**Three-tray delivery robot for restaurants**

**Who needs it and why**
- Restaurant and hotel groups that order in batches for many sites. Waiters walk too far with full trays; the robot carries dishes from kitchen to table and returns.
- Staff load it, enter a table on the robot and send it off. It finds its own way among guests, chairs and table legs.

**Carrying**
- Three trays, 10 kg on each.
- At least 440 x 370 mm of each tray usable; 160 mm free height above the lower two.
- Surfaces under the dishes lift out for washing without tools.

**Moving**
- 1.2 m/s top speed.
- Turns on the spot in a 750 mm aisle.
- Climbs and descends 1:12 ramps with full trays, and stays put there without power.
- Crosses 8 mm sills with full trays.
- Height at most 1,350 mm, mass at most 60 kg empty.

**Working day**
- 16 hours on a charge; recharged by hand within 8 hours.
- Indoors, IP20. Spilled soup and wet mopping must not reach the electrics.

**Safety**
- A stop button within reach of a standing adult, which works without software and withstands a 500 N blow.
- From top speed on a dry, level floor, it stops within 0.7 m.
- Staff can push a stopped robot out of the way.

**Ownership**
- 1,500 robots a year.
- Mid-priced: cost matters, but so do looks in the dining room.
- Site technicians change battery, drive motors and electronics with hand tools, without dismantling the upper structure.

# The design

**What 80 kg on a ramp asks**

I allow 50 kg for the robot, so it weighs 80 kg with full trays. Starting at 0.6 m/s² up a 1:12 ramp takes 80 x (0.81 + 0.6) = 113 N. Holding there takes 65 N. Top speed on 170 mm tyres is 1.2 / (π x 0.17) = 2.25 turns a second, or 135 rpm.

The other hard cases are a dish set down on a tray's rear corner, a blow on the stop button, and a hollow in the floor that robs the drive of grip.

**Turning inside 750 mm**

Two driven wheels on the robot's middle line let it turn on the spot. The trays' rear corners reach 333 mm from that centre, so it sweeps 666 mm. With the axle 150 mm further back, the column's front would be about 397 mm from the centre and sweep 794 mm, too much for the aisle.

Hub motors win over geared ones because the battery belongs between the wheels, low down. Only 79 mm remains between its guard's side wall and each tyre, too short for a motor and gearbox in line with the axle. Each bought hub motor gives 6.5 N m rated and 13 peak, and is rated for 200 rpm. The ramp start asks 113 x 0.085 / 2 = 4.8 N m of each. Two 6003 bearings carry each wheel. Its tyre presses with about 250 N at full rise, and 320 N with peak thrust, against a static rating of over 3 kN for each bearing. A spring-applied brake in each hub holds 6 N m; the pair gives 12 against 65 x 0.085 = 5.5.

**Keeping grip on an uneven floor**

Six rigid wheels would leave the drive tyres hanging over any hollow. Sprung castors would let the body rock and the soup slop. So four rigid castors carry the body, and each drive wheel trails on a sprung arm. It can fall 10 mm and rise 13.

The spring rate is 4.6 N/mm. Compressed from 94 to 77 mm it pushes 78 N, which is 78 x 158 / 116 = 106 N at the wheel. With the weight of wheel and arm, each tyre presses with about 145 N. The pivot lies 62 mm up and 116 mm ahead of the wheel, so forward thrust adds 62 / 116 = 0.53 of itself to the tyre load, and about 0.43 at full rise. The ramp start then needs a friction of 113 / (290 + 60) = 0.32.

Stiffer springs would grip better but unload the castors, which keep the robot from pitching. One of the four castors may stand clear on a bad floor; how far the loaded body then rocks has to be worked out before release.

Each arm is milled aluminium and swings on a hardened 12 mm pin in dry bushes. The pin's block is dowelled to the chassis, which keeps the wheels parallel.

**A slot for the scanner**

A laser scanner must see chair legs, so it sits low, in a 51 mm slot round the base. A central core could carry everything above, but it would block the battery's way out. Four steel posts, 19 mm across, carry the upper deck instead. Leads cross the slot in two acetal ducts behind the front posts, nearly in their shadow. A depth camera in the column looks ahead for what stands above the scanner's plane.

**Trays that open on three sides**

Corner posts would carry the trays easily but stand in the way of hands and plates. A single column at the front leaves the rear and both sides open. The lowest tray stands on four spacers from the base. The upper two lie on pairs of 25.4 x 2.1 mm steel tubes.

The worst dish is 10 kg centred 100 mm in from a rear corner. It puts 125 N on the nearer arm, 343 mm from its root: 43 N m on 828 mm³, or 52 MPa. The 60 x 6.35 mm plate at the root takes the same moment as twist, with about 57 MPa of shear.

The column's spine is two 25.4 mm square tubes with 2 mm walls. With both upper loads toward the rear it sees 196 N x 0.36 m = 71 N m, about 27 MPa. The plastic covers carry no payload.

**The head and its stop button**

The screen leans back 25° for a standing reader. The stop button is the highest point, at 1,189 mm. A 500 N blow there could crack a plastic shell, so the head's steel bracket runs on to a ledge under the button and passes the blow to the spine.

The button has two normally closed contacts. One commands the motor driver to brake at 1.3 m/s². The other starts a hardware timer that cuts drive power and sets the brakes after 0.93 s. Cutting power at once would set the brakes at full speed. They would slow an empty robot at up to 12 / 0.085 / 50 = 2.8 m/s², more than twice the driver's rate.

**A day's charge, kept dry**

A 25.6 V, 35 Ah pack holds 896 Wh. At an estimated mean of 48 W it lasts 18.7 hours; at 5 A it refills in 7. The charging inlet sits behind a tethered soft cap at the rear.

Driver, computer, power board and controller stand on the upper deck, well above mop water and under a cover. Curbs round the battery hatch and a foam gasket round the scanner turn spills away. All leads run inside. Each motor has a short lead to a plug of its own, with a free span for the arm's travel.

**How 1,500 a year shapes the pieces**

- **Shells, column covers and head:** injection-moulded ABS, because they are what guests see and their bosses, wells and lips come free with the mould. Walls are mostly 2.5 to 3 mm, with 1.5° of draft or more on the main outer ones. The drum needs one slide, for the charging opening.
- **Trays and mats:** ribbed PC-ABS, with loose silicone mats.
- **Plates, bridges and brackets:** laser-cut sheet, bent where needed, so that holes can change without new tools.
- **Spine and arms:** sawn tube welded to laser-cut plates.
- **Pillars, posts, pins and ducts:** turned from stock bar or tube.

Motors, castors, battery, driver, computer, sensors, display and buttons are bought.

**Building up and opening again**

Arms, castors and motors go onto the chassis first, then battery guard and springs, and the scanner deck closes the base. Skirt, drum, ducts and upper deck follow, then spine, tray arms and column covers. Electronics, upper cover and battery come next, and head and trays last.

For service, the lowest tray comes off. Four screws free the battery lid, and the pack lifts out. Four more free the upper cover and bare the electronics. With the robot raised and its skirt off, each motor comes out downward.

**Check against the brief**

The model doesn't yet have the changes that this list calls for before release: its castors still stand too far in, its drive wheels still fall only 10 mm, and it lacks both the 0.2 s cut-off for a failed driver and the hand lever for the brakes.

- **Three trays, 10 kg each:** met in static strength; 52 MPa in the arm, 57 MPa of shear in its root plate, where S235 yields at 235 and 136. The welds' fatigue life isn't shown and must be calculated.
- **Tray area and free height:** met; 492 x 417 mm of mat for 440 x 370, and 187 mm under the arms for 160.
- **Washable surfaces:** met; the mats lie loose.
- **1.2 m/s:** met; 135 rpm of 200.
- **750 mm aisle:** met; 666 mm.
- **1:12 ramp:** torque and parking brake met; driving missed for now. I estimate that with trays loaded at the rear, the front castors begin to lift at a 0.6 m/s² uphill start, which is the normal start. With 10 kg at the column end of the top tray, the rear ones lift at 0.5 m/s² of downhill braking, below the normal 0.8. Springs let this happen gradually, but it is the price of a small base. That price is too high: before release, the castors must stand further out, front and rear, so that with any load all stay down in normal driving, and the robot stays upright when the stop button or the brakes act at full speed downhill. How far has to be worked out, then tested; the base may grow to the 333 mm that the trays' corners reach. A ramp's foot then uses up more of the drive wheels' 10 mm fall, so that must grow too, to keep their grip. Normal braking downhill also needs a friction of 129 / (290 - 69) = 0.58; the spring load or braking rate must be set to suit the ramp's surface.
- **8 mm sill:** to be tested. With the load centred, about 300 N on the front castors asks at most 300 x 0.78 = 235 N of push, or 10 N m a motor, within peak. It also needs a friction near 0.6. Loads nearer the column need more; how much is still to be calculated.
- **Height:** met; 1,189 mm of 1,350.
- **Mass:** 50 kg estimated; to be weighed.
- **16 hours, and 8 to recharge:** met with a new pack on the estimated mean power; 18.7 and 7 hours. Below 16 x 48 / 896 = 86% of its capacity it falls short, so a larger pack or a date for its exchange has to be settled.
- **IP20, spills and mopping:** to be tested.
- **Stop within 0.7 m:** met by calculation while the driver works; 1.2² / (2 x 1.3) = 0.55 m, which leaves the driver 0.12 s to respond. It needs a friction of 104 / (290 - 55) = 0.44, so a wet floor or a ramp lengthens it. Missed if the driver itself has failed: the brakes then come only after 0.93 s, by when the robot may have rolled 1.1 m. So before release, it must also cut drive power and set the brakes within 0.2 s of the button if the wheels don't slow, without software: 1.2 x 0.2 + 1.2² / (2 x 12 / 0.085 / 80) = 0.65 m with full trays, at a friction of 0.66. How a circuit without software senses that the wheels don't slow has to be worked out. With mass and grip only estimated, that stop is then to be tested.
- **Stop button in reach, without software:** met; it is 1,189 mm high, and timer, relays and brakes need no software. The controlled stop within 0.7 m relies on the bought driver.
- **500 N blow:** met in the bracket, at about 220 MPa against a yield of 355; the bought button is to be tested.
- **Pushing it aside:** met while the pack has charge, by holding a brake-release button on the column. Missed with a flat or switched-off pack, because the brakes then stay on. Before release, they must also open by a hand lever on the outside, which springs back when let go; that may take another hub motor.
- **Site service:** met; hex keys, a screwdriver, a 5.5 mm spanner for the posts that hold the computer, and a torque wrench for the axle clamps do it, with the column and upper trays in place.
- **Cost:** not costed; parts, moulds and assembly have to be priced at 1,500 a year.
- **Finding its way to a chosen table:** not shown; screen, scanner and cameras are in the model, but navigation has to be tested among guests and chairs.

design.py (build123d, millimetres) builds the pieces and their assembly, and ends with product, the parts list, where each made piece names the folder of its shop programs. Part 1 of 4:

FILE: design.py
import functools
import math

from build123d import *

# The robot drives toward +y, where its column stands and its screen faces.

# Stock and fasteners
PLATE, HEAVY_PLATE, BRACKET_SHEET, PANEL_SHEET, THIN_SHEET = 4.76, 6.35, 3.04, 2.28, 1.52
WALL, THIN_WALL = 3, 2.5  # of the mouldings
DRAFT = 1.5
SEAM = 0.5
CLEAR = {3: 3.4, 4: 4.5, 5: 5.5, 6: 6.6, 8: 9}  # clearance holes, ISO 273
TAP_DRILL = {3: 2.5, 4: 3.3, 5: 4.2, 6: 5, 8: 6.8}
PITCH = {3: 0.5, 4: 0.7, 5: 0.8, 6: 1, 8: 1.25, 16: 1}
DRILL_POINT = 140
LEAD_IN = 0.5
PILOT, PILOT_CLEAR, BOSS_D = 2.3, 3.3, 6  # for 2.9 tapping screws
WELL_D = 9.5  # a sunk screw's pocket in a moulding
SHELL_HOLE = 5  # for the M4 screws of skirt and upper cover, with room for the mouldings' shrinkage
PANEL_THREAD, PANEL_HOLE = 16, 16.2  # buttons and top camera, M16 x 1
SPIGOT, SPIGOT_L, SPIGOT_PLAY = {6: 10, 8: 12}, 4, 0.2  # of pillars and posts, by their thread
DOWEL_D, DOWEL_L, DOWEL_OUT, DOWEL_DEPTH = 6, 10, 4, 8  # ISO 2338
DOWEL_TIGHT, DOWEL_FREE, DOWEL_LOOSE = 5.98, 6.1, 6.2  # its holes: the first two are reamed
CLINCH_HOLE = 5.4  # for an M4 self-clinching nut

# Base shells
FLOOR_GAP, SEAM_Z = 35, 57
SKIRT_FOOT_R, SKIRT_R, SKIRT_LIP = 237, 238.5, 3
DRUM_R, DRUM_SHOULDER_R, DRUM_SHOULDER_Z, DRUM_TOP_R, DRUM_TOP = 238, 227, 185, 210, 203
SHOULDER_BLEND, COLLAR_D, COLLAR_H = 6, 29, 1.5
COVER_R, COVER_Z, COVER_SHOULDER_R, COVER_SHOULDER_Z, COVER_TOP_R, COVER_TOP = 230, 254, 226, 310, 203, 332
CAP_W, CAP_H, CAP_Z, CAP_CORNER, CAP_RIM = 28, 38, 122, 7, 0.8
CAP_DEPTH, CAP_WALL, CAP_FLANGE, CAP_PLAY, CAP_BARB = 7, 1.8, 1.6, 0.2, 0.5
THROAT_D, THROAT_DROP, NAIL_SLIT_W, NAIL_SLIT_H = 24, 3, 11, 2  # the slit reaches so far below the cap
TETHER_D, TETHER_L, TETHER_RISE, TETHER_HOLE, ANCHOR_D, ANCHOR_L = 2.4, 30, 15, 3.2, 4.2, 4
DRUM_LEAN = math.degrees(math.atan2(DRUM_R - DRUM_SHOULDER_R, DRUM_SHOULDER_Z - SEAM_Z))
CAP_R = DRUM_R - (CAP_Z - SEAM_Z) * math.tan(math.radians(DRUM_LEAN))
POST_D, POST_X, POST_Y = 19.05, 88, 156
SWITCH_AT = (113, -140)

# Chassis
CHASSIS_R, CHASSIS_Z = 231, 42
CHASSIS_TOP = CHASSIS_Z + PLATE
DECK_R, DECK_TOP = 211, 195
DECK_Z = DECK_TOP - PLATE
UPPER_R, UPPER_TOP = 224, 264
UPPER_Z = UPPER_TOP - HEAVY_PLATE
PILLAR_FLATS, PILLAR_D, POST_FLATS, POST_FLATS_L = 15.875, 18.5, 16, 7  # the pillars' chamfers start just outside their corners
PILLAR_HOLE, LOCATING_SLOT = 8.2, 2  # only the long pillars locate the scanner deck, by a hole and a slot
BRIDGE_PILLARS = [(s * x, y) for s in (-1, 1) for x, y in ((96, 112), (28, 199))]
REAR_PILLARS = [(s * x, y) for s in (-1, 1) for x, y in ((121, -108), (36, -165))]
LONG_PILLARS = [(-136, -76), (136, -76)]
SKIRT_SCREWS = [(s * x, y) for s in (-1, 1) for x, y in ((195, 103), (164, -152))] + [(0, -180), (0, 101)]
COVER_SCREWS = [(x, y) for x in (-166, 166) for y in (-98, 98)]
GATE_AT = (0, -122)  # of drum and upper cover
DUCT_X, DUCT_Y, DUCT_D, DUCT_BORE, DUCT_SPIGOT, DUCT_SPIGOT_L = 115, 157, 25, 20, 23, 7.5  # behind the front posts, as the scanner sees them
END_THREAD = {5: (15, 18), 6: (15, 19), 8: (18, 23)}  # depths of thread and drill in blind holes

# Castors, all four on the frame, under a flat bridge in front and a bent one behind
FRONT_CASTOR, REAR_CASTOR, CASTOR_WELL_D, CUSP_Y = (65, 156), (84, -147), 124, 130
CASTOR_D, CASTOR_W, CASTOR_H, CASTOR_TRAIL, CASTOR_HUB, CASTOR_AXLE = 75, 22, 97, 22, 26, 6
CASTOR_PLATE, CASTOR_PLATE_T, CASTOR_HOLES, CASTOR_RACE_D, CASTOR_RACE_H, FORK_T = 64, 2.5, 48, 40, 8, 2
BRIDGE_TOP = CASTOR_H + HEAVY_PLATE
BRIDGE_HALF, BRIDGE_Y, BRIDGE_NOSE, KEY_HOLE = 183, (94, 138), [(120, 178), (104, 198), (40, 212)], 7.5
REAR_BRIDGE_HALF, REAR_BRIDGE_FOOT, REAR_BRIDGE_BEND, REAR_BRIDGE_Y = 154, 188, 8, (-96, -140)
REAR_BRIDGE_H, REAR_BRIDGE_NECK, REAR_BRIDGE_TAIL = BRIDGE_TOP - CHASSIS_TOP, 132, (118, -182)
BRIDGE_SCREW_X = 177
BRIDGE_SCREWS = [(x, y) for x in (-BRIDGE_SCREW_X, BRIDGE_SCREW_X) for y in (-131, -105)]
BRIDGE_DOWELS = [(x, sum(REAR_BRIDGE_Y) / 2) for x in (-BRIDGE_SCREW_X, BRIDGE_SCREW_X)]

# Drive wheels and their sprung carriers. Each wheel trails behind its pivot, so that thrust presses the tyre down by 0.53 of itself.
# The springs keep both tyres on an uneven floor, with 145 N each; the castors carry the rest, and keep the body level.
TYRE_D, TYRE_W, TRACK, HUB_D = 170, 46, 360, 134
AXLE_Z = TYRE_D / 2
AXLE_D, AXLE_FLATS = 17, 15
BEARING_D, BEARING_W, BEARING_Z = 35, 10, (-25, 10)  # 6003
WHEEL_OPENING, BRAKE_OPENING = (52, 168), (86, 56)  # in the skirt
WHEEL_NOTCH, AXLE_NOTCH, HAND_NOTCH = (154, 180), (82, 52), (40, 68)  # in the chassis plate: inner edge and length of the first two, width and rear edge of the last
CARRIER_X, PIVOT_Y, PIVOT_Z = 136, 116, 62
DROOP, BUMP = 5, 6.5  # degrees: the wheel falls 10 and rises 13
BAR_W, CARRIER_H, UNDER_PIVOT, CARRIER_TAIL, CARRIER_NOSE = 31.75, 57.15, 12, -174, 12  # places on the carrier are from its pivot
CARRIER_TOP, CARRIER_HEEL, NOSE_STEP, NOSE_TOP = CARRIER_H - UNDER_PIVOT, -14, -30, 30
CLAMP_GAP, CLAMP_L, CLAMP_ROOM, CLAMP_SCREW_X, CLAMP_SCREW_Y, SLOT_W = 0.5, 44, 50, 8, 14, 17.1
SLOT_ROOF = AXLE_Z + AXLE_FLATS / 2 - PIVOT_Z
CLAMP_FACE = SLOT_ROOF - AXLE_FLATS + CLAMP_GAP
BUFFER_D, BUFFER_TIP_D, BUFFER_H, BUFFER_STUD, BUFFER_PLATE, BUFFER_Y, STUD_THREAD = 20, 16.8, 20, 18, 1.5, -73, (20, 24)
BELLY = CHASSIS_TOP + BUFFER_H + (BUFFER_TIP_D / 2 - 1 - BUFFER_Y) * math.tan(math.radians(DROOP)) - PIVOT_Z
BUMP_Y, BUMP_POST_L, BUMP_POST_FLATS = -105, 50, 10
SPRING_Y, SPRING_D, SPRING_WIRE, SPRING_COILS, SPRING_FREE = -158, 28, 2.8, 8.5, 94  # 4.6 N/mm: 78 N as it stands, 14 N at full droop, 160 N at full bump
SEAT_D, SEAT_T, SEAT_SPIGOT, SEAT_SPIGOT_L = 28.575, 3, 22, 4
SPRING_Z = PIVOT_Z + CARRIER_TOP + SEAT_T
SPRING_L = DECK_Z - SEAT_T - SPRING_Z
BUSH_D, BUSH_L, BUSH_WALL, BUSH_FLANGE_D, END_FLOAT = 14, 12, 1, 20, 0.25
PIN_D, PIN_PLAY, PIN_SEAT = 12, 0.05, 23  # once chromed it is 11.97, the f7 that the bushes are made for
PIN_OUT = BAR_W + 2 * BUSH_WALL + END_FLOAT
PIN_L = PIN_SEAT + PIN_OUT
WIDE_WASHER_D = 18  # ISO 7093 M6, on pins and spring seats
BLOCK_W, BLOCK_L, BLOCK_H = 28, 44.45, CASTOR_H - CHASSIS_TOP
BLOCK_X = CARRIER_X + (PIN_OUT + BLOCK_W) / 2
BLOCK_SCREWS, BLOCK_DOWELS, BLOCK_TOP_DOWEL = [(6, -13), (6, 13)], [(-7, -13), (-7, 13)], (-7, 0)  # from its middle, with x outward
MOTOR_SOCKET, TONGUE_W, MOTOR_SOCKET_TAIL, MOTOR_PLUG_DROP, MOTOR_PLUG_BOOT = (100, 80), 28, 20, 17, 22  # it faces down from a tongue of the front bridge

# Battery and its hatch under the lowest tray
BATTERY_W, BATTERY_L, BATTERY_H, BATTERY_STEP_L, BATTERY_STEP_H = 150, 174, 155, 34, 60
PAD_W, PAD_L, PAD_T, PAD_CORNER, PAD_SQUEEZE, PAD_X = 25, 110, 3, 6, 0.9, 57
BATTERY_Z = CHASSIS_TOP + PANEL_SHEET + PAD_T - PAD_SQUEEZE
THIN_BEND, PANEL_BEND, BRACKET_BEND, PLATE_BEND = 2, 3, 4, 9
GUARD_L, GUARD_H, GUARD_WING, GUARD_PLAY, GUARD_LIP_W, GUARD_LIP = 120, 84, 112, 1, 100, 35
GUARD_SCREWS = [(x, y) for x in (-30, 30) for y in (-45, 45)]
BAY_W, BAY_L, BAY_CORNER = BATTERY_W + 8, BATTERY_L + 8, 6
LID_Z = BATTERY_Z + BATTERY_H + PAD_T - PAD_SQUEEZE
LID_LAP, LID_EAR, LID_PLAY, LID_SCREW_X, LID_SCREW_Y, RIM_RISE = 4, 7, 2, 90, 36, 4

# Electronics and sensors of the base. Driver, computer and both boards stand on the upper deck, round the battery's hatch.
DRIVER_AT, POWER_AT, COMPUTER_AT = (-152, 0), (160, 0), (0, -156)
CLIP_W, CLIP_T, CLIP_EYE = 10, 1.2, 8
MOTOR_LEAD, WING_LEAD, WING_LEAD_X, WING_CLIP_Y = 6, 6, 90, 35
LOOM_D, LOOM_X, LOOM_CLIP_Y, LOOM_Y, LOOM_CLIP_X = 12, 111, 88, -108, 84  # one loom runs to the right of the hatch, one behind it
BOX_W, BOX_EARS, BOX_EAR_T, BOX_H, DRIVER_L, COMPUTER_L = 120, 150, 3, 32, 92, 76
SOCKET_L = 6
DRIVER_SOCKETS = {"left motor": (1, -6, 22, 14, 9), "right motor": (1, -26, 22, 14, 9), "power": (-1, -8, 11, 16, 9), "bus": (-1, -4, 25, 10, 6), "stop": (-1, -23, 13, 8, 6)}  # side, y, z, width, height
COMPUTER_SOCKETS = {"supply": (1, 19, 22, 9, 9), "camera": (1, -16, 10, 15, 8), "head": (1, 2, 16, 16, 14), "scanner": (1, -16, 23, 15, 8), "serial": (-1, -16, 18, 10, 6)}
BATTERY_SOCKETS = {"charge": (-58, 11, 6), "power": (12, 16, 9), "switch": (58, 8, 6)}  # on its step: x, width, depth
BATTERY_FUSES = (-38, -16)  # x of its 7.5 A and 40 A blade fuses
STANDOFF_D, STANDOFF_L = 4.2, 8
BOARD_POST_L, POWER_POST_L, BOARD_POST_FLATS, BOARD_POST_STUD = 35, 10, 5.5, 6
BOARD_W, BOARD_L, BOARD_T, BOARD_CORNER, BOARD_HOLE = 150, 76, 1.6, 3, 3.2
BOARD_SCREWS = [(x, y) for x in (-70, 70) for y in (-30, 30)]
BOARD_RISE = BOX_EAR_T + BOARD_POST_L
POWER_PLUGS = {"battery": (12, 12), "driver": (-BOARD_W / 2, 14), "inhibit": (-53, -32), "computer": (38, -31), "controller": (-10, -32), "head": (52, -31), "stop": (58, 32), "quick stop": (70, 20),
               "left brake": (-14, 32), "right brake": (-5, 32), "release": (-49, 32)}
CONTROL_PLUGS = {"power": (20, 30), "bus": (62, 0), "serial": (-40, -30)}
SERVICE_W, SERVICE_Y, SERVICE_FLANGE, SERVICE_SCREW_Y = 60, -214, 26, -199
SERVICE_SCREWS = [(-18, SERVICE_SCREW_Y), (18, SERVICE_SCREW_Y)]
INLET_HOLE, INLET_FLANGE, INLET_T, INLET_DEPTH, INLET_SCREWS = 24, (31, 26), 2, 24, [(-12, -9.5), (12, 9.5)]  # XLR socket, D size, on its side
INLET_Z = CAP_Z - THROAT_DROP
LIDAR_Y, LIDAR_W, LIDAR_CORNER, LIDAR_BASE_H, LIDAR_D, LIDAR_H, LIDAR_HOLES = 145, 77, 10, 19, 70, 41, 56
LIDAR_PLUG, LIDAR_CURB = (-14, -18), 3  # the scanner lifts over this curb and leaves through the slot
GASKET_W, GASKET_T, GASKET_HUG = 8, 7, 0.5

# Trays
TRAY_W, TRAY_L, TRAY_CORNER, TRAY_Y = 500, 425, 50, -38
TRAY_Z = (356, 584, 812)  # top of each tray's floor
RIM_H, RIM_GAP, TRAY_EDGE = 11, 51, 7
TRAY_DEPTH, RIB_T, RIB_PITCH, RIB_RUN_OUT, TRAY_SCREW_Y, TRAY_WELL_D = 13, 2.4, 25, 36, 100, 11.5
CROSS_RIBS, LONG_RIBS = range(-7 * RIB_PITCH, 8 * RIB_PITCH, RIB_PITCH), [side * x for side in (-1, 1) for x in (40, 97, 122, 150, 190)]
RIVET_NUT_D, RIVET_NUT_L, RIVET_NUT_HEAD, RIVET_NUT_HEAD_D, RIVET_NUT_THREAD = 7, 12, 1, 10, 5.5  # M5
TRAY_BOSS = TRAY_DEPTH - RIVET_NUT_HEAD  # the ribs lie on the arms, the bosses on the nuts
MAT_T, MAT_GAP, RIPPLE_H, RIPPLE_W, RIPPLE_PITCH = 1.6, 4, 0.8, 2.4, 10
RIPPLES = [(92, -130, 200), (-130, 78, 180), (165, 168, 250), (-225, -177, 200)]  # centre and last ring; each set lies over those after it
ARM_D, ARM_WALL, ARM_X, ARM_END_Y = 25.4, 2.1, 97, -160
ARM_Z = [z - TRAY_DEPTH - ARM_D / 2 for z in TRAY_Z[1:]]
TRAY_SCREWS = [(x, y) for x in (-ARM_X, ARM_X) for y in (-TRAY_SCREW_Y, TRAY_SCREW_Y)]
SPACER_L, SPACER_FLATS, SPACER_STUD, SPACER_THREAD, SPACER_HOLE = TRAY_Z[0] - TRAY_BOSS - UPPER_TOP, 10, 7, 15, 16

# Column covers: their parting plane, and the centre of their round top
COLUMN_Y, COLUMN_Z = 194, 857
REAR_HALF, REAR_EDGE, REAR_FLAT, REAR_CROWN = 119, 3, 45, 17
REAR_FOOT_Z, GUSSET_NOTCH = 302, (120, 24)
FRONT_HALF, FRONT_EDGE, FRONT_CROWN = 120, 4, 48  # depth
PANEL_Z, PANEL_HALF, PANEL_EDGE, PANEL_CROWN = (425, 830), 119, 10, 51
COLUMN_SCREWS = [(s * x, z) for s in (-1, 1) for x, z in ((75, 919), (96, 835), (96, 700), (96, 480), (96, 350))]
WINDOW_W, WINDOW_H, WINDOW_CORNER, WINDOW_TAPER, WINDOW_Z = 74, 32, 8, 12, 612
RELEASE_Z, RELEASE_SEAT_D, RELEASE_SEAT = 700, 22, 0.6 - PANEL_CROWN  # the button that opens the brakes
NECK_Z, NECK_TOP, NECK_HALF, NECK_FLARE, NECK_DEPTH, NECK_TOP_DEPTH = 919, 979.5, 55, 0.3, 17.5, 30
NECK_SCREWS = [(-31, 931), (31, 931)]
TONGUE_DEPTH = 7

# Spine
TUBE, TUBE_WALL, TUBE_CORNER, TUBE_X, SPINE_TOP = 25.4, 2, 2.5, 50, 885
SPINE_Y = COLUMN_Y + PLATE
FOOT_TOP = UPPER_TOP + HEAVY_PLATE
FOOT_HALF, FOOT_Y, FOOT_CORNER = 76, (104, 226), 14
WASHER_D, WASHER_BORE, WASHER_T = 12, 6.4, 1.6  # ISO 7089 M6
FOOT_BOLTS = [(s * x, y) for s in (-1, 1) for x, y in ((65, 116), (65, 180), (18, 211))]
FOOT_DOWELS = [(-65, 148), (65, 148)]
GUSSET_L, GUSSET_H, GUSSET_TOE = 80, 52, 6
CROSS_H, HEAD_CROSS_Z = 60, 852
CROSS_Z = [*ARM_Z, HEAD_CROSS_Z]
CROSS_SCREWS = [(x, y) for x in (-24, 24) for y in (-18, 18)]
ROOT_HALF, ROOT_SCREW_X = 113, 70
ROOT_Y = SPINE_Y - HEAVY_PLATE
RUN_X, RUN_Y, TIE_Z, TIE_W, TIE_T = (65, 69, 73.5), SPINE_Y + 7, (500, 730), 3.6, 1.2  # the leads beside the right upright
CAMERA_W, CAMERA_H, CAMERA_L, CAMERA_TILT, CAMERA_HOLES = 62, 18, 24, 15, 20
CAMERA_BRACKET_W, CAMERA_SCREW_Y, CAMERA_BEND_Y, CAMERA_LEG = 32, 12, 48, 14

# Head: the centre of its seam, and its lean
HEAD_Y, HEAD_Z, HEAD_TILT = 143.5, 1066, 25
HEAD_W, HEAD_H, HEAD_CORNER, HEAD_SIDE_R, HEAD_TOP_R = 276, 186, 38, 700, 1400
SHELL_DEPTH, SHELL_LEAN, SHELL_CROWN_R = 31, 0.41, 1000
BEZEL_FLARE, BEZEL_SLOPE_DEPTH, BEZEL_DEPTH = 7, 18, 23
BEZEL_OPENING, BEZEL_NOTCH, NOTCH_Y = (208, 152), (40, 30), -81.5
HEAD_SCREWS = [(x, y) for x in (-112, 112) for y in (-66, 66)]
POD_Y, POD_HALF, POD_CORNER, POD_FLARE = 47, 80, 12, 0.14
POD_Z, POD_WAIST_Z, POD_TOP, POD_TUCK = 1132, 1150, 1164, (7, 12)
BUTTON_X, BUTTON_Y, BUTTON_PANEL, STRIP_REACH, CHEEK_REACH = 46, 73, (138, 42), 17, 44
STOP_HEAD_D, STOP_COLLAR_D, STOP_RISE, STOP_TRAVEL = 33, 38, 25, 4
WAKE_AT, WAKE_DISH_D, WAKE_SEAT_D, WAKE_Z = (91, -56), 29, 22, 21
POD_BLEND = 1
RECESS, RECESS_DEPTH, RECESS_Z = [(100, 4), (145, 4), (145, 112), (100, 54)], 3, 19  # in each side: its outline, its depth at the seam, and where it fades out
VENT_Y, VENT_Z, VENT_PITCH, VENT_COUNT, VENT_SIZE = 36, 9.5, 5.4, 6, (2.2, 13)
PORT_Y, PORT_Z, PORT_SIZE = -40, 7, (13.5, 7.5)  # passes a USB-C plug's overmould, 12.35 x 6.5
GLASS, GLASS_T, LCD, LCD_T = (244, 156), 1.8, (236, 148), 4  # 10.4 inch
FRAME_RIM, FRAME_PLAY, FRAME_WINDOW = 1.5, 0.4, (228, 144)
FRAME_SCREWS = [(x, y) for x in (-128, 128) for y in (-36, 36)]
FRAME_SEAT = PANEL_SHEET - BEZEL_DEPTH
GLASS_BACK = FRAME_SEAT + GLASS_T
MOUNT_Z, MOUNT_HOLES, MOUNT_HALF, MOUNT_WAIST, MOUNT_REACH = 2.3, 75, 60, 44, 46  # VESA 75
STALK_HALF, LEDGE_L, LEDGE_TOP = 32, 25, POD_TOP - THIN_WALL  # the bracket goes on to a ledge under the buttons
MOUNT_RIB, MOUNT_RIB_L, MOUNT_RIB_RUN_OUT = 1.5, 150, 34
INSERT_D, INSERT_L = {3: 4, 4: 5}, 6
ANDROID_W, ANDROID_L = 116, 76
ANDROID_SCREWS = [(x, y) for x in (-52, 52) for y in (-28, 28)]
ANDROID_Z = MOUNT_Z + PLATE - STANDOFF_L
SPEAKER_X, SPEAKER_Y, SPEAKER_Z, SPEAKER_EARS, EAR_T = 108, 24, 12, 50, 2
PORT_MOUTH, PORT_L, PORT_PLAY, PORT_SCREW_X, PORT_EARS = 132, 22, 0.25, 116, 22  # the socket's face stands in its window
PORT_SEAT = PORT_Z + PORT_SIZE[1] / 2 - PORT_PLAY

UP = (Align.CENTER, Align.CENTER, Align.MIN)
HANG = (Align.CENTER, Align.CENTER, Align.MAX)
SLOPE = math.tan(math.radians(DRAFT))
BELOW, BEHIND, AHEAD = Rot(180, 0, 0), Rot(90, 0, 0), Rot(-90, 0, 0)  # turn +z to -z, -y and +y
COLUMN = Pos(0, COLUMN_Y, COLUMN_Z) * BEHIND
HEAD = Pos(0, HEAD_Y, HEAD_Z) * Rot(90 + HEAD_TILT, 0, 0)
PLATE_PLACE = Pos(0, BUTTON_Y, POD_TOP)
CAP_PLACE, CAP_FACE = Pos(0, -CAP_R, CAP_Z) * BEHIND, Plane.XY.rotated((-DRUM_LEAN, 0, 0))
CAMERA_BRACKET = Pos(0, SPINE_Y + HEAVY_PLATE, ARM_Z[0]) * Rot(90, 0, 0) * Rot(0, 180, 0)
CAMERA_SEAT = Pos(0, CAMERA_BEND_Y, 0) * Rot(CAMERA_TILT, 0, 0) * Pos(0, CAMERA_LEG, THIN_SHEET)


def corners(x, y):
    return [(-x, -y), (-x, y), (x, -y), (x, y)]


def on_blocks(places):
    """Places on a pivot block as places on the robot, left block first."""
    return [(side * (BLOCK_X + x), PIVOT_Y + y) for side in (-1, 1) for x, y in places]


POSTS = corners(POST_X, POST_Y)
REAR_CASTORS, FRONT_CASTORS, MOTOR_SOCKETS, DUCTS = ([(-x, y), (x, y)] for x, y in (REAR_CASTOR, FRONT_CASTOR, MOTOR_SOCKET, (DUCT_X, DUCT_Y)))
CASTORS = REAR_CASTORS + FRONT_CASTORS
PIVOTS, SPRINGS, BUMP_STOPS = ([(-CARRIER_X, PIVOT_Y + y), (CARRIER_X, PIVOT_Y + y)] for y in (0, SPRING_Y, BUMP_Y))
SHORT_PILLARS = BRIDGE_PILLARS + REAR_PILLARS
WING_SCREWS = corners(WING_LEAD_X + WING_LEAD / 2 + CLIP_EYE, WING_CLIP_Y)
LOOM_EYE = LOOM_D / 2 + CLIP_EYE
SIDE_LOOM_SCREWS, REAR_LOOM_SCREWS = [(LOOM_X + LOOM_EYE, s * LOOM_CLIP_Y) for s in (-1, 1)], [(s * LOOM_CLIP_X, LOOM_Y - LOOM_EYE) for s in (-1, 1)]
BRIDGE_LOOM_SCREW = (0, LIDAR_Y + LOOM_EYE)
DRIVER, POWER, COMPUTER = (Pos(*at, UPPER_TOP) * Rot(0, 0, turn) for at, turn in ((DRIVER_AT, 90), (POWER_AT, 90), (COMPUTER_AT, 0)))
LID_SCREWS = corners(LID_SCREW_X, LID_SCREW_Y)
CLAMP_SCREWS = corners(CLAMP_SCREW_X, CLAMP_SCREW_Y)
CASTOR_SCREWS = corners(CASTOR_HOLES / 2, CASTOR_HOLES / 2)
LIDAR_SCREWS = corners(LIDAR_HOLES / 2, LIDAR_HOLES / 2)
MOUNT_SCREWS = corners(MOUNT_HOLES / 2, MOUNT_HOLES / 2)
SPEAKER_SCREWS = [(x, SPEAKER_Y + y) for x, y in corners(SPEAKER_X, SPEAKER_EARS / 2)]
PORT_SCREWS = [(PORT_SCREW_X, PORT_Y + side * PORT_EARS / 2) for side in (-1, 1)]
SPACERS = [(x, TRAY_Y + y) for x, y in TRAY_SCREWS]
SIDES = (Rot(0, 0, 180), Location())  # left and right


def outline(*points):
    """A flat shape through (x, y) corners; a third number rounds that corner."""
    with BuildSketch() as shape:
        Polygon(*[p[:2] for p in points], align=None)
        for x, y, radius in (p for p in points if len(p) > 2):
            fillet(shape.vertices().sort_by_distance((x, y, 0))[0], radius)
    return shape.sketch


def both_ways(*points):
    """Corners on the +x side, followed by their mirror images."""
    return [*points, *[(-p[0], *p[1:]) for p in reversed(points)]]


def beside(points, distance):
    """The open polyline that runs at a distance to the left of another."""
    ways = [(Vector(*b[:2]) - Vector(*a[:2])).normalized() for a, b in zip(points, points[1:])]
    lefts = [Vector(-w.Y, w.X) for w in ways]
    shifts = [(a + b) * (distance / (1 + a.dot(b))) for a, b in zip(lefts[:1] + lefts, lefts + lefts[-1:])]
    return [(p[0] + s.X, p[1] + s.Y) for p, s in zip(points, shifts)]


def folded(points, thickness, radius):
    """The section of a bent sheet that lies to the left of a polyline."""
    lefts = [(Vector(*b) - Vector(*a)).cross(Vector(*c) - Vector(*b)).Z > 0 for a, b, c in zip(points, points[1:], points[2:])]
    other = beside(points, thickness)
    near = [(*p, radius + thickness * left) for p, left in zip(points[1:], lefts)]
    far = [(*p, radius + thickness * (not left)) for p, left in zip(other[1:], lefts)]
    return outline(points[0], *near, points[-1], other[-1], *reversed(far), other[0])


def turned(*points):
    """A solid of revolution about Z through (r, z) corners."""
    with BuildPart() as solid:
        with BuildSketch(Plane.XZ):
            add(outline(*points))
        revolve(axis=Axis.Z)
    return solid.part


def peg(d, start, end, draft=DRAFT):
    """A drafted round along Z: d across at start, narrowing toward end."""
    return turned((0, start), (d / 2, start), (d / 2 - abs(end - start) * math.tan(math.radians(draft)), end), (0, end))


def pad(width, length, corner, start, end, draft=DRAFT):
    """A drafted, rounded block along Z: width by length at start, narrowing toward end."""
    with BuildPart() as block:
        for z, less in ((start, 0), (end, abs(end - start) * math.tan(math.radians(draft)))):
            with BuildSketch(Plane.XY.offset(z)):
                RectangleRounded(width - 2 * less, length - 2 * less, corner - less)
        loft(ruled=True)
    return block.part


def rib(width, length, root, tip, draft=0.7):
    """A drafted rib along Y, width across at the height of its root."""
    less = abs(tip - root) * math.tan(math.radians(draft))
    with BuildPart() as wall:
        with BuildSketch(Plane.XZ):
            add(outline(*both_ways((width / 2, root), (width / 2 - less, tip))))
        extrude(amount=length / 2, both=True)
    return wall.part


def well(d, mouth, floor, wall=0):
    """A screw's pocket, d across at its floor and opening toward its mouth; with a wall, the boss round it."""
    way = math.copysign(1, mouth - floor)
    return peg(d + 2 * wall + 2 * abs(mouth - floor) * SLOPE, mouth, floor - way * wall)


def end_thread(size, depths=None):
    """A blind tapped hole that goes down from z = 0, with its lead-in and the drill's point."""
    thread, depth = depths or END_THREAD[size]
    core = TAP_DRILL[size] / 2
    point = core / math.tan(math.radians(DRILL_POINT / 2))
    return turned((0, 0), (size / 2 + LEAD_IN, 0), (size / 2, -LEAD_IN), (size / 2, -thread), (core, -thread), (core, -depth), (0, -depth - point))


def holes(places, d):
    """Cuts round holes from the sketch in hand."""
    with Locations(*places):
        Circle(d / 2, mode=Mode.SUBTRACT)


def hole_and_slot(places, d):
    """Cuts a hole for the first of two pins that lie along X, and a slot that takes up the scatter of their distance."""
    holes(places[:1], d)
    with Locations(places[1]):
        SlotCenterToCenter(LOCATING_SLOT, d, mode=Mode.SUBTRACT)


def set_at(places, shape, mode=Mode.ADD):
    """Adds a shape to the part in hand at each place, or cuts it away there."""
    with Locations(*places):
        add(shape, mode=mode)


def bore(places, d, start, end):
    """Cuts plain holes along Z from the part in hand."""
    set_at(places, turned((0, start), (d / 2, start), (d / 2, end), (0, end)), Mode.SUBTRACT)


def sideways(side):
    """Turns +z to point along that side of x, with y upward."""
    return Rot(90, 0, 0) * Rot(0, side * 90, 0)


def on_column(places):
    """(x, z) on the robot as places on a column cover."""
    return [(x, z - COLUMN_Z) for x, z in places]


# Base shells: each stands on the robot's axis, with the floor at z = 0

SKIRT_LINE = [(0, FLOOR_GAP), (SKIRT_FOOT_R, FLOOR_GAP), (SKIRT_R, SEAM_Z)]
DRUM_LINE = [(DRUM_R, SEAM_Z + SEAM), (DRUM_SHOULDER_R, DRUM_SHOULDER_Z), (DRUM_TOP_R, DRUM_TOP), (0, DRUM_TOP)]
COVER_LINE = [(COVER_R, COVER_Z), (COVER_SHOULDER_R, COVER_SHOULDER_Z), (COVER_TOP_R, COVER_TOP), (0, COVER_TOP)]


def bowl(line, wall=0):
    """The solid under a shell's line from rim to axis, or the room inside its wall."""
    rim, shoulder, top, middle = beside(line, wall)
    return turned((0, line[0][1]), (rim[0], line[0][1]), (*shoulder, SHOULDER_BLEND - wall), (*top, SHOULDER_BLEND - wall), (0, middle[1]))


@functools.cache
def skirt_skin():
    with BuildPart() as skin:
        add(turned(SKIRT_LINE[0], (*SKIRT_LINE[1], 4), SKIRT_LINE[2], (0, SEAM_Z)))
        set_at(SKIRT_SCREWS, well(WELL_D, FLOOR_GAP, CHASSIS_Z - THIN_WALL), Mode.SUBTRACT)
    return skin.part


def make_skirt():
    floor, inside, lip_top = FLOOR_GAP + WALL, SKIRT_R - WALL - 1, SEAM_Z + SKIRT_LIP
    with BuildPart() as skirt:
        add(skirt_skin())
        add(turned((0, SEAM_Z), (inside + 1.5, SEAM_Z), (inside + 1.3, lip_top), (0, lip_top)))  # lip that centres the drum
        add(turned((0, floor), (inside - 0.6, floor, 1.5), (inside, lip_top), (0, lip_top)), mode=Mode.SUBTRACT)
        set_at(SKIRT_SCREWS, well(WELL_D, FLOOR_GAP + 1, CHASSIS_Z - THIN_WALL, THIN_WALL) - well(WELL_D, FLOOR_GAP, CHASSIS_Z - THIN_WALL))
        bore(SKIRT_SCREWS, SHELL_HOLE, FLOOR_GAP, CHASSIS_Z)
        set_at(CASTORS, peg(CASTOR_WELL_D, floor + 1, FLOOR_GAP - 1), Mode.SUBTRACT)
        for opening in (WHEEL_OPENING, BRAKE_OPENING):
            set_at([(-TRACK / 2, 0), (TRACK / 2, 0)], pad(*opening, 8, floor + 1, FLOOR_GAP - 1), Mode.SUBTRACT)
    return skirt.part


def cap_outline(grow=0):
    half, rise = CAP_W / 2 + grow, CAP_H / 2 + grow
    with BuildSketch() as shape:
        add(outline((-half, -rise, CAP_CORNER + grow), (half, -rise, CAP_CORNER + grow), (half, rise - half), (-half, rise - half)))
        with Locations((0, rise - half)):
            Circle(half)
    return shape.sketch


def throat_outline(grow=0):
    with BuildSketch() as shape:
        with Locations((0, -THROAT_DROP)):
            Circle(THROAT_D / 2 + grow)
    return shape.sketch


def cap_loft(shape, *rows):
    """A solid along Z through one of the cap's outlines at rows of (z, grow), each leaning as the drum does."""
    with BuildPart() as solid:
        loft([Pos(0, 0, z) * CAP_FACE.location * shape(grow) for z, grow in rows], ruled=True)
    return solid.part


def cap_opening(reach):
    """The drum's recess for the cap's flange, out to reach; behind it the throat, the slit that lets a nail under the flange, and the tether's hole."""
    slit, flare = CAP_H / 2 + NAIL_SLIT_H - THROAT_DROP, reach * SLOPE
    with BuildPart() as opening:
        add(cap_loft(cap_outline, (-CAP_FLANGE, 0), (reach, (reach + CAP_FLANGE) * SLOPE)))
        add(cap_loft(throat_outline, (-CAP_DEPTH, (CAP_FLANGE - CAP_DEPTH) * SLOPE), (-CAP_FLANGE, 0)))
        set_at([(0, -THROAT_DROP - slit / 2)], pad(NAIL_SLIT_W + 2 * flare, slit + 2 * flare, 1 + flare, reach, -CAP_DEPTH))
        set_at([(0, TETHER_RISE)], peg(TETHER_HOLE + 0.1, 0, -CAP_DEPTH, 1))
    return opening.part


def gate_pad(z, rise):
    """The pad that takes a shell's sprue, level with its highest rim."""
    return Pos(*GATE_AT) * peg(COLLAR_D, z, z + rise, 20)


def gate_hollow(z, rise):
    return Pos(*GATE_AT) * peg(COLLAR_D - 4, z - WALL, z + rise - WALL, 20)


@functools.cache
def drum_skin():
    collar = turned((0, DRUM_TOP - 1), (COLLAR_D / 2, DRUM_TOP - 1), (COLLAR_D / 2, DRUM_TOP), (COLLAR_D / 2 - 1, DRUM_TOP + COLLAR_H, 1), (0, DRUM_TOP + COLLAR_H))
    with BuildPart() as skin:
        add(bowl(DRUM_LINE))
        set_at(POSTS + DUCTS, collar)
        add(pad(BAY_W + 2 * WALL, BAY_L + 2 * WALL, BAY_CORNER + WALL, DRUM_TOP, LID_Z))  # curbs keep spills from the battery's hatch and the scanner's opening
        set_at([(0, LIDAR_Y)], pad(LIDAR_W + 2 + 2 * WALL, LIDAR_W + 2 + 2 * WALL, LIDAR_CORNER + 1 + WALL, DRUM_TOP, DRUM_TOP + LIDAR_CURB))
        set_at(LID_SCREWS, peg(WELL_D + 0.3, DRUM_TOP, LID_Z))
        add(gate_pad(DRUM_TOP, LID_Z - DRUM_TOP))
    return skin.part


def make_drum():
    ceiling, rim, opening = DRUM_TOP - WALL, SEAM_Z + SEAM, CAP_PLACE * cap_opening(CAP_DEPTH)
    with BuildPart() as drum:
        add(drum_skin())
        add(bowl(DRUM_LINE, WALL), mode=Mode.SUBTRACT)
        add(peg(2 * (DRUM_R - 1.6), rim, rim + SKIRT_LIP, DRUM_LEAN), mode=Mode.SUBTRACT)  # rebate for the skirt's lip
        add(gate_hollow(DRUM_TOP, LID_Z - DRUM_TOP), mode=Mode.SUBTRACT)
        set_at(LID_SCREWS, peg(WELL_D + 0.3, ceiling, DECK_TOP))  # the lid's screws hold the drum to the deck
        set_at(LID_SCREWS, peg(CLEAR[4] + 0.3, DECK_TOP, LID_Z, 0.6), Mode.SUBTRACT)
        set_at(POSTS, peg(POST_D + 2, ceiling - 1, DRUM_TOP + 2), Mode.SUBTRACT)
        bore([SWITCH_AT], PANEL_HOLE, ceiling, DRUM_TOP)
        set_at(DUCTS, peg(DUCT_D + 1, ceiling - 1, DRUM_TOP + 2), Mode.SUBTRACT)
        add(pad(BAY_W + 0.5, BAY_L + 0.5, BAY_CORNER, ceiling - 1, LID_Z + 1), mode=Mode.SUBTRACT)
        set_at([(0, LIDAR_Y)], pad(LIDAR_W + 2, LIDAR_W + 2, LIDAR_CORNER + 1, ceiling - 1, LID_Z + 1), Mode.SUBTRACT)
        add(opening, mode=Mode.SUBTRACT)
    return drum.part


def make_charging_cap():
    """A round plug behind its flange, whose barb springs out behind the drum's wall, and a tether that keeps it on the robot."""
    plug = cap_loft(throat_outline, (-CAP_FLANGE, 0), (-WALL - 0.2, 0), (-WALL - 0.2 - CAP_BARB, CAP_BARB), (-CAP_DEPTH, -0.4))
    room = cap_loft(throat_outline, (-CAP_DEPTH, -CAP_WALL), (-2, -CAP_WALL - 0.2))
    stem, anchor = TETHER_D / 2, ANCHOR_L - TETHER_L
    with BuildPart() as cap:
        extrude(CAP_FACE.location * cap_outline(-CAP_PLAY), CAP_FLANGE, dir=-CAP_FACE.z_dir)
        fillet(cap.faces().sort_by(Axis((0, 0, 0), CAP_FACE.z_dir))[-1].edges(), CAP_RIM)
        set_at([CAP_FACE.location * Pos(0, -CAP_H / 2)], pad(13, 2.6, 0.7, 0.5, -2, 7), Mode.SUBTRACT)  # notch for a finger nail
        add(plug)
        add(room, mode=Mode.SUBTRACT)
        set_at([(0, TETHER_RISE)], turned((0, -2), (stem, -2), (stem, anchor + 0.8), (ANCHOR_D / 2, anchor), (stem, -TETHER_L), (0, -TETHER_L)))
    return cap.part


def lid_outline(grow=0):
    """The battery lid's outline, with an ear each side for its screws."""
    x, y, ear_x, ear_y = BAY_W / 2 + LID_LAP + grow, BAY_L / 2 + LID_LAP + grow, LID_SCREW_X + LID_EAR + grow, LID_SCREW_Y + LID_EAR + grow
    inside = LID_EAR - 1 - grow
    return outline(*both_ways((x, -y, BAY_CORNER + grow), (x, -ear_y, inside), (ear_x, -ear_y, BAY_CORNER + grow), (ear_x, ear_y, BAY_CORNER + grow), (x, ear_y, inside), (x, y, BAY_CORNER + grow)))


def hatch(grow, start, end):
    """The way up for lid and battery, narrowing toward its end."""
    with BuildPart() as way:
        loft([Pos(0, 0, z) * lid_outline(LID_PLAY + grow + abs(end - z) * SLOPE) for z in (start, end)], ruled=True)
    return way.part


@functools.cache
def upper_cover_skin():
    with BuildPart() as skin:
        add(bowl(COVER_LINE))
        set_at(COVER_SCREWS, well(WELL_D, COVER_TOP, UPPER_TOP + THIN_WALL), Mode.SUBTRACT)
        add(hatch(THIN_WALL, COVER_TOP, COVER_TOP + RIM_RISE))  # a rim keeps spills from the battery's hatch
        add(gate_pad(COVER_TOP, RIM_RISE))
    return skin.part


def column_notch():
    """Where the column passes through the upper cover: its rear section, drafted, and all in front of it."""
    sections = []
    for z, gap in ((COVER_Z - 1, SEAM + 1), (COVER_TOP + 1, SEAM)):
        half, back, edge = FRONT_HALF + gap, COLUMN_Y - REAR_CROWN - gap, COLUMN_Y - REAR_EDGE - gap
        with BuildSketch(Plane.XY.offset(z)) as section:
            with BuildLine():
                Line((-REAR_FLAT, back), (REAR_FLAT, back))
                TangentArc((REAR_FLAT, back), (half, edge), tangent=(1, 0))
                Polyline((half, edge), (half, COVER_R + 20), (-half, COVER_R + 20), (-half, edge))
                TangentArc((-REAR_FLAT, back), (-half, edge), tangent=(-1, 0))
            make_face()
        sections.append(section.sketch)
    return loft(sections, ruled=True)


def make_upper_cover():
    ceiling, notch = COVER_TOP - WALL, column_notch()
    with BuildPart() as cover:
        add(upper_cover_skin())
        add(bowl(COVER_LINE, WALL), mode=Mode.SUBTRACT)
        set_at(COVER_SCREWS, well(WELL_D, ceiling + 1, UPPER_TOP + THIN_WALL, THIN_WALL) - well(WELL_D, COVER_TOP, UPPER_TOP + THIN_WALL))
        bore(COVER_SCREWS, SHELL_HOLE, UPPER_TOP, COVER_TOP)
        bore(SPACERS, SPACER_HOLE, ceiling, COVER_TOP)
        add(hatch(0, ceiling - 1, COVER_TOP + RIM_RISE + 1), mode=Mode.SUBTRACT)
        add(gate_hollow(COVER_TOP, RIM_RISE), mode=Mode.SUBTRACT)
        add(notch, mode=Mode.SUBTRACT)
    return cover.part


# Column covers: Y is up from the centre of the round top, Z rearward from the parting plane


def arch_radius(half, edge, flat, crown):
    return ((half - edge * SLOPE - flat) ** 2 + (crown - edge) ** 2) / (2 * (crown - edge))


def arch(half, edge, flat, crown, way, wall=0):
    """Half the section of a column cover, which bulges the given way along Z; with a wall, of the room inside."""
    radius = arch_radius(half, edge, flat, crown)
    x = half - edge * SLOPE - wall
    z = crown - radius + math.sqrt((radius - wall) ** 2 - (x - flat) ** 2)
    top = way * (crown - wall)
    with BuildSketch(Plane.XZ) as section:
        with BuildLine():
            Polyline((x, way * z), (half - wall, 0), (0, 0), (0, top), *([(flat, top)] if flat else []))
            TangentArc((flat, top), (x, way * z), tangent=(1, 0))
        make_face()
        if z > 2:
            fillet(section.vertices().sort_by_distance((x, way * z, 0))[0], 2)
    return section.sketch


def square_ends(bottom, top, way):
    """All between two heights on the robot, with ends that are drafted the given way along Z."""
    low, high, depth = bottom - COLUMN_Z, top - COLUMN_Z, 60
    with BuildPart() as room:
        with BuildSketch(Plane.YZ):
            add(outline((low, 0), (high, 0), (high - depth * SLOPE, way * depth), (low + depth * SLOPE, way * depth)))
        extrude(amount=FRONT_HALF + 10, both=True)
    return room.part


def vault(section, bottom, top, way):
    """An arch run from one height up to another; with no top, on round the column's round end."""
    with BuildPart() as solid:
        extrude([*section.faces(), *section.mirror(Plane.YZ).faces()], COLUMN_Z - bottom + 5, dir=(0, -1, 0))
        if not top:
            revolve(section.faces(), Axis.Z, 180)
        add(square_ends(bottom, top or NECK_TOP + 10, way), mode=Mode.INTERSECT)
    return solid.part


def neck_body(grow=0, past=0):
    """The neck's wedge, grown all round, and run on past its top end."""
    lean = (NECK_TOP_DEPTH - NECK_DEPTH) / (NECK_TOP - NECK_Z)
    with BuildPart() as wedge:
        for z in (NECK_Z - 5, NECK_TOP + 10):
            depth = NECK_DEPTH + lean * (z - NECK_Z) + grow
            half = NECK_HALF + grow * (1 - NECK_FLARE)
            with BuildSketch(Plane.XZ.offset(COLUMN_Z - z)):
                add(outline(*both_ways((half + NECK_FLARE * depth, 0), (half, depth, 4 + grow))))
        loft(ruled=True)
        add(square_ends(NECK_Z - grow, NECK_TOP + past, 1), mode=Mode.INTERSECT)
    return wedge.part


REAR_ARCH = (REAR_HALF, REAR_EDGE, REAR_FLAT, REAR_CROWN, 1)
ROOT_SCREWS = [(x, z) for z in ARM_Z for x in (-ROOT_SCREW_X, ROOT_SCREW_X)]
REAR_WELLS = [(COLUMN_SCREWS, 7, THIN_WALL, PILOT_CLEAR), (ROOT_SCREWS, WELL_D, COLUMN_Y - ROOT_Y + THIN_WALL, CLEAR[4])]  # places, width, floor, hole


@functools.cache
def rear_cover_skin():
    with BuildPart() as skin:
        add(vault(arch(*REAR_ARCH), REAR_FOOT_Z, None, 1))
        for places, d, floor, _ in REAR_WELLS:
            set_at(on_column(places), Rot(0, 0, 90) * well(d, REAR_CROWN + 1, floor), Mode.SUBTRACT)
    return skin.part


def make_column_rear_cover():
    with BuildPart() as room:
        add(vault(arch(*REAR_ARCH, THIN_WALL), REAR_FOOT_Z - 5, None, 1))
        for places, d, floor, _ in REAR_WELLS:
            set_at(on_column(places), Rot(0, 0, 90) * well(d, REAR_CROWN + 1, floor, THIN_WALL), Mode.SUBTRACT)
    with BuildPart() as cover:
        add(rear_cover_skin())
        add(room.part, mode=Mode.SUBTRACT)
        for places, _, floor, hole in REAR_WELLS:
            bore(on_column(places), hole, 0, floor)
        set_at(on_column([(x, z) for z in ARM_Z for x in (-ARM_X, ARM_X)]), peg(ARM_D + 5, 0, REAR_CROWN), Mode.SUBTRACT)  # they pass over the arms' nuts
        set_at(on_column([(0, REAR_FOOT_Z)]), pad(GUSSET_NOTCH[0], 2 * GUSSET_NOTCH[1], 5, 0, REAR_CROWN + 1), Mode.SUBTRACT)
        add(neck_body(0.3, 5), mode=Mode.SUBTRACT)
    return cover.part


@functools.cache
def neck_skin():
    with BuildPart() as skin:
        add(neck_body())
        set_at(on_column(NECK_SCREWS), well(WELL_D, NECK_TOP_DEPTH, THIN_WALL), Mode.SUBTRACT)
    return skin.part


def make_neck():
    with BuildPart() as room:
        add(neck_body(-THIN_WALL, 5))
        set_at(on_column(NECK_SCREWS), well(WELL_D, NECK_TOP_DEPTH, THIN_WALL, THIN_WALL), Mode.SUBTRACT)
    with BuildPart() as neck:
        add(neck_skin())
        add(room.part, mode=Mode.SUBTRACT)
        bore(on_column(NECK_SCREWS), CLEAR[4], 0, THIN_WALL)
    return neck.part

@functools.cache
def front_body(wall=0):
    """The white cover with its raised panel and the tongue that closes the neck; with a wall, the room inside."""
    width, length = 2 * (NECK_HALF + NECK_FLARE * NECK_TOP_DEPTH), 80
    with BuildPart() as solid:
        add(vault(arch(FRONT_HALF, FRONT_EDGE, 0, FRONT_CROWN, -1, wall), COVER_Z + min(wall, 2), None, -1))
        add(vault(arch(PANEL_HALF, PANEL_EDGE, 0, PANEL_CROWN, -1, wall), PANEL_Z[0] + wall, PANEL_Z[1] - wall, -1))
        set_at(on_column([(0, NECK_TOP - length / 2)]), pad(width - 2 * wall, length - 2 * wall, 4.5 - wall, 0, wall - TONGUE_DEPTH))
        set_at(on_column([(0, RELEASE_Z)]), peg(RELEASE_SEAT_D + 2 + 2 * wall, -PANEL_CROWN - 1, RELEASE_SEAT + wall, 30), Mode.SUBTRACT)  # flat seat
    return solid.part


def window_prism(play=0):
    """The depth camera's window, which narrows toward the outside."""
    return pad(WINDOW_W - 2 * play, WINDOW_H - 2 * play, WINDOW_CORNER - play, WINDOW_TAPER - PANEL_CROWN, -PANEL_CROWN - 1, 1)


def panel_round(wall=0):
    """The cylinder that the raised panel's face lies on, or its inside."""
    radius = arch_radius(PANEL_HALF, PANEL_EDGE, 0, PANEL_CROWN)
    return Pos(0, 0, radius - PANEL_CROWN) * BEHIND * peg(2 * (radius - wall), -2 * WINDOW_H, 2 * WINDOW_H, 0)


def make_camera_window():
    with BuildPart() as window:
        add(window_prism(0.2))
        add(panel_round(), mode=Mode.INTERSECT)
        add(panel_round(THIN_WALL), mode=Mode.SUBTRACT)
    return window.part


def make_column_front_cover():
    with BuildPart() as bosses:
        set_at(on_column(COLUMN_SCREWS), peg(BOSS_D + 0.8, -PANEL_CROWN / 2, 0, 0.9))
        add(front_body(1), mode=Mode.INTERSECT)
    with BuildPart() as cover:
        add(front_body())
        add(front_body(WALL), mode=Mode.SUBTRACT)
        add(bosses.part)
        for place, (_, z) in zip(on_column(COLUMN_SCREWS), COLUMN_SCREWS):
            set_at([place], peg(PILOT + 0.15, 0, -20.5 if PANEL_Z[0] < z < PANEL_Z[1] else -17.5, 0.5), Mode.SUBTRACT)
        set_at(on_column([(0, WINDOW_Z)]), window_prism(), Mode.SUBTRACT)
        bore(on_column([(0, RELEASE_Z)]), PANEL_HOLE, RELEASE_SEAT, RELEASE_SEAT + WALL)
    return cover.part


# Head: Y is up along the screen, Z rearward from the seam


def head_outline(inset):
    """The seam's outline, with crowned sides, drawn in by inset."""
    with BuildSketch() as shape:
        Rectangle(2 * HEAD_W, 2 * HEAD_H)
        for side in (-1, 1):
            with Locations(Location((side * (HEAD_W / 2 - HEAD_SIDE_R), 0, 0), (0, 0, 90))):
                Circle(HEAD_SIDE_R - inset, mode=Mode.INTERSECT)
            with Locations((0, side * (HEAD_H / 2 - HEAD_TOP_R))):
                Circle(HEAD_TOP_R - inset, mode=Mode.INTERSECT)
        fillet(shape.vertices(), HEAD_CORNER - inset)
    return shape.sketch


def head_loft(*rows):
    """A solid through the head's outline at rows of (z, inset)."""
    with BuildPart() as solid:
        for z, inset in rows:
            with BuildSketch(Plane.XY.offset(z)):
                add(head_outline(inset))
        loft(ruled=True)
    return solid.part


def pod_outline(rear, side):
    """The button strip from above, drawn in at its rear and its sides."""
    y, front = POD_Y + rear, HEAD_Y
    half = POD_HALF - side + POD_FLARE * rear
    return outline(*both_ways((half, y, POD_CORNER - min(rear, side) / 2), (half + POD_FLARE * (front - y), front)))


def pod_loft(*rows):
    """A solid on the robot through the strip's outline at rows of (z, rear, side)."""
    with BuildPart() as solid:
        for z, rear, side in rows:
            with BuildSketch(Plane.XY.offset(z)):
                add(pod_outline(rear, side))
        loft(ruled=True)
    return solid.part


def side_inset(z, depth=0, wall=0):
    """How far the shell's side lies inside the seam's outline at z, where it is recessed by depth; with a wall, its inner face."""
    lean = SHELL_LEAN - depth / RECESS_Z
    return depth + lean * z + wall * math.hypot(1, lean)


def side_recesses(wall=0):
    """What the two recesses take from the shell, or with a wall from the room inside."""
    ends = (-1, RECESS_Z + 3)
    with BuildPart() as recesses:
        for z in ends:
            with BuildSketch(Plane.XY.offset(z)):
                add(outline(*beside(RECESS[-1:] + RECESS + RECESS[:1], -wall - 4 * z * SLOPE)[1:-1]))
        loft(ruled=True)
        mirror(about=Plane.YZ)
        add(head_loft(*[(z, side_inset(z, RECESS_DEPTH, wall)) for z in (ends[0] - 1, ends[1] + 1)]), mode=Mode.SUBTRACT)
    return recesses.part


def side_windows(side, places, z, size):
    """Openings through one of the shell's sides, at places along it."""
    with BuildPart() as windows:
        set_at([Pos(side * HEAD_W / 2, y, z) * sideways(side) for y in places], pad(*size, 0.8, 0, -16, 0))
    return windows.part


def vents():
    slits = [VENT_Y + (k - (VENT_COUNT - 1) / 2) * VENT_PITCH for k in range(VENT_COUNT)]
    return [side_windows(side, slits, VENT_Z, VENT_SIZE) for side in (-1, 1)]


def port_window():
    return side_windows(1, [PORT_Y], PORT_Z, PORT_SIZE)


@functools.cache
def shell_body(wall=0):
    """The crowned back with the button strip's trough; with a wall, the room inside."""
    top = POD_TOP - THIN_WALL + wall
    tucked = [tuck * (1 - wall / (POD_WAIST_Z - POD_Z)) + 1.15 * wall for tuck in POD_TUCK]
    pod = HEAD.inverse() * pod_loft((POD_Z + wall, *tucked), (POD_WAIST_Z, wall, wall), (top, wall, wall))
    with BuildPart() as solid:
        add(head_loft(*[(z, side_inset(z, 0, wall)) for z in (-8, SHELL_DEPTH + 2)]))
        with Locations((0, 0, SHELL_DEPTH - SHELL_CROWN_R)):
            Sphere(SHELL_CROWN_R - wall, rotation=(90, 90, 0), mode=Mode.INTERSECT)
        if not wall:
            fillet(solid.faces().filter_by(GeomType.SPHERE)[0].edges(), 3)
        skins = [solid.part.shell(), pod.shell()]
        add(pod)
        split(bisect_by=Plane.XY.offset(-4), keep=Keep.TOP)
        if not wall:  # the trough blends into the back
            fillet([e for e in solid.edges() if (e @ 0.5).Z > -3.9 and all(skin.distance_to(e @ 0.5) < 0.001 for skin in skins)], POD_BLEND)
        split(bisect_by=Plane.XY, keep=Keep.TOP)
        add(side_recesses(wall), mode=Mode.SUBTRACT)
    return solid.part


def wake_dish(wall=0):
    return turned((0, WAKE_Z - wall), (WAKE_SEAT_D / 2 + wall / 2, WAKE_Z - wall), (WAKE_DISH_D - WAKE_SEAT_D / 2 + 1.2 * wall, WAKE_Z + 9), (0, WAKE_Z + 9))


@functools.cache
def head_shell_skin():
    with BuildPart() as skin:
        add(shell_body())
        set_at([WAKE_AT], wake_dish(), Mode.SUBTRACT)
    return skin.part


def make_head_shell():
    mount, insert = MOUNT_Z + PLATE, INSERT_D[4]
    with BuildPart() as web:
        add(rib(MOUNT_RIB, MOUNT_RIB_L, SHELL_DEPTH, mount + 3, 0.5))
        with BuildSketch(Plane.YZ):
            add(outline(*both_ways((MOUNT_RIB_L / 2, SHELL_DEPTH), (MOUNT_RIB_L / 2 - MOUNT_RIB_RUN_OUT, mount))))
        extrude(amount=MOUNT_RIB, both=True, mode=Mode.INTERSECT)
    crown = lambda x, y: SHELL_DEPTH - THIN_WALL - (x * x + y * y) / (2 * SHELL_CROWN_R)
    bosses = [(HEAD_SCREWS, 0), (SPEAKER_SCREWS, SPEAKER_Z), (PORT_SCREWS, PORT_SEAT)]
    with BuildPart() as room:
        add(shell_body(THIN_WALL))
        set_at([WAKE_AT], wake_dish(THIN_WALL), Mode.SUBTRACT)
        for places, foot in bosses:
            set_at(places, peg(BOSS_D + 0.8, SHELL_DEPTH, foot, 0.8), Mode.SUBTRACT)
        set_at(MOUNT_SCREWS, peg(2 * insert + 0.6, SHELL_DEPTH, mount, 0.8), Mode.SUBTRACT)
        with PolarLocations(MOUNT_HOLES / 2, 4):  # ribs from boss to boss
            add(web.part, mode=Mode.SUBTRACT)
    with BuildPart() as shell:
        add(head_shell_skin())
        add(room.part, mode=Mode.SUBTRACT)
        for places, foot in bosses:
            for place in places:
                set_at([place], peg(PILOT + 0.1, foot, crown(*place) - 0.3, 0.5), Mode.SUBTRACT)
        set_at(MOUNT_SCREWS, peg(insert, mount, crown(*MOUNT_SCREWS[0]) - 0.3, 0.5), Mode.SUBTRACT)
        bore([WAKE_AT], PANEL_HOLE, WAKE_Z - THIN_WALL, WAKE_Z)
        add([*vents(), port_window()], mode=Mode.SUBTRACT)
        set_at([(0, -HEAD_H / 2)], pad(2 * MOUNT_WAIST + 3, 24, 2, -1, mount + 0.6), Mode.SUBTRACT)  # the bracket's way in
    return shell.part


@functools.cache
def bezel_skin(grow=0):
    band = (BEZEL_DEPTH - BEZEL_SLOPE_DEPTH) * SLOPE
    return head_loft((0, -grow), (-BEZEL_SLOPE_DEPTH, band - BEZEL_FLARE - grow), (-BEZEL_DEPTH, -BEZEL_FLARE - grow))


def make_bezel():
    lean = BEZEL_FLARE / BEZEL_SLOPE_DEPTH
    inset = THIN_WALL * math.hypot(1, lean)
    with BuildPart() as bezel:
        add(bezel_skin())
        add(head_loft((-THIN_WALL, inset - THIN_WALL * lean), (-BEZEL_SLOPE_DEPTH, inset - BEZEL_FLARE + 0.15), (-BEZEL_DEPTH, inset - BEZEL_FLARE)), mode=Mode.SUBTRACT)
        add(head_loft((FRAME_SEAT, FRAME_RIM - BEZEL_FLARE + 0.05), (-BEZEL_DEPTH, FRAME_RIM - BEZEL_FLARE)), mode=Mode.SUBTRACT)  # rebate for the screen's frame
        set_at(FRAME_SCREWS, peg(2 * INSERT_D[3] + 0.4, -THIN_WALL, FRAME_SEAT, 0.6))  # bosses for its inserts
        set_at(FRAME_SCREWS, peg(INSERT_D[3], FRAME_SEAT, 0, 0.5), Mode.SUBTRACT)
        add(pad(*BEZEL_OPENING, 12, -THIN_WALL - 1, 1), mode=Mode.SUBTRACT)
        set_at([(0, NOTCH_Y)], pad(*BEZEL_NOTCH, 3, -BEZEL_SLOPE_DEPTH, 1), Mode.SUBTRACT)  # the leads' way in
        bore(HEAD_SCREWS, PILOT_CLEAR, -THIN_WALL, 0)
    return bezel.part


def bezel_room():
    """The bezel and its seam, as they lie under the button plate's front edge."""
    return PLATE_PLACE.inverse() * HEAD * bezel_skin(0.3)


@functools.cache
def button_plate_skin():
    """The strip's top, with its origin midway between the two buttons."""
    local = PLATE_PLACE.inverse()
    with BuildPart() as skin:
        add(local * pod_loft((POD_TOP - THIN_WALL, 0, 0), (POD_TOP - 1, 0.1, 0.1), (POD_TOP, 1, 1)))
        add(bezel_room(), mode=Mode.SUBTRACT)
        with Locations(local * HEAD * Pos(0, 0, -STRIP_REACH)):
            Box(HEAD_W, 2 * HEAD_H, HEAD_H, align=HANG, mode=Mode.SUBTRACT)
        add(pad(*BUTTON_PANEL, BUTTON_PANEL[1] / 2 - 0.5, 0.5, -0.4, 10), mode=Mode.SUBTRACT)
    return skin.part
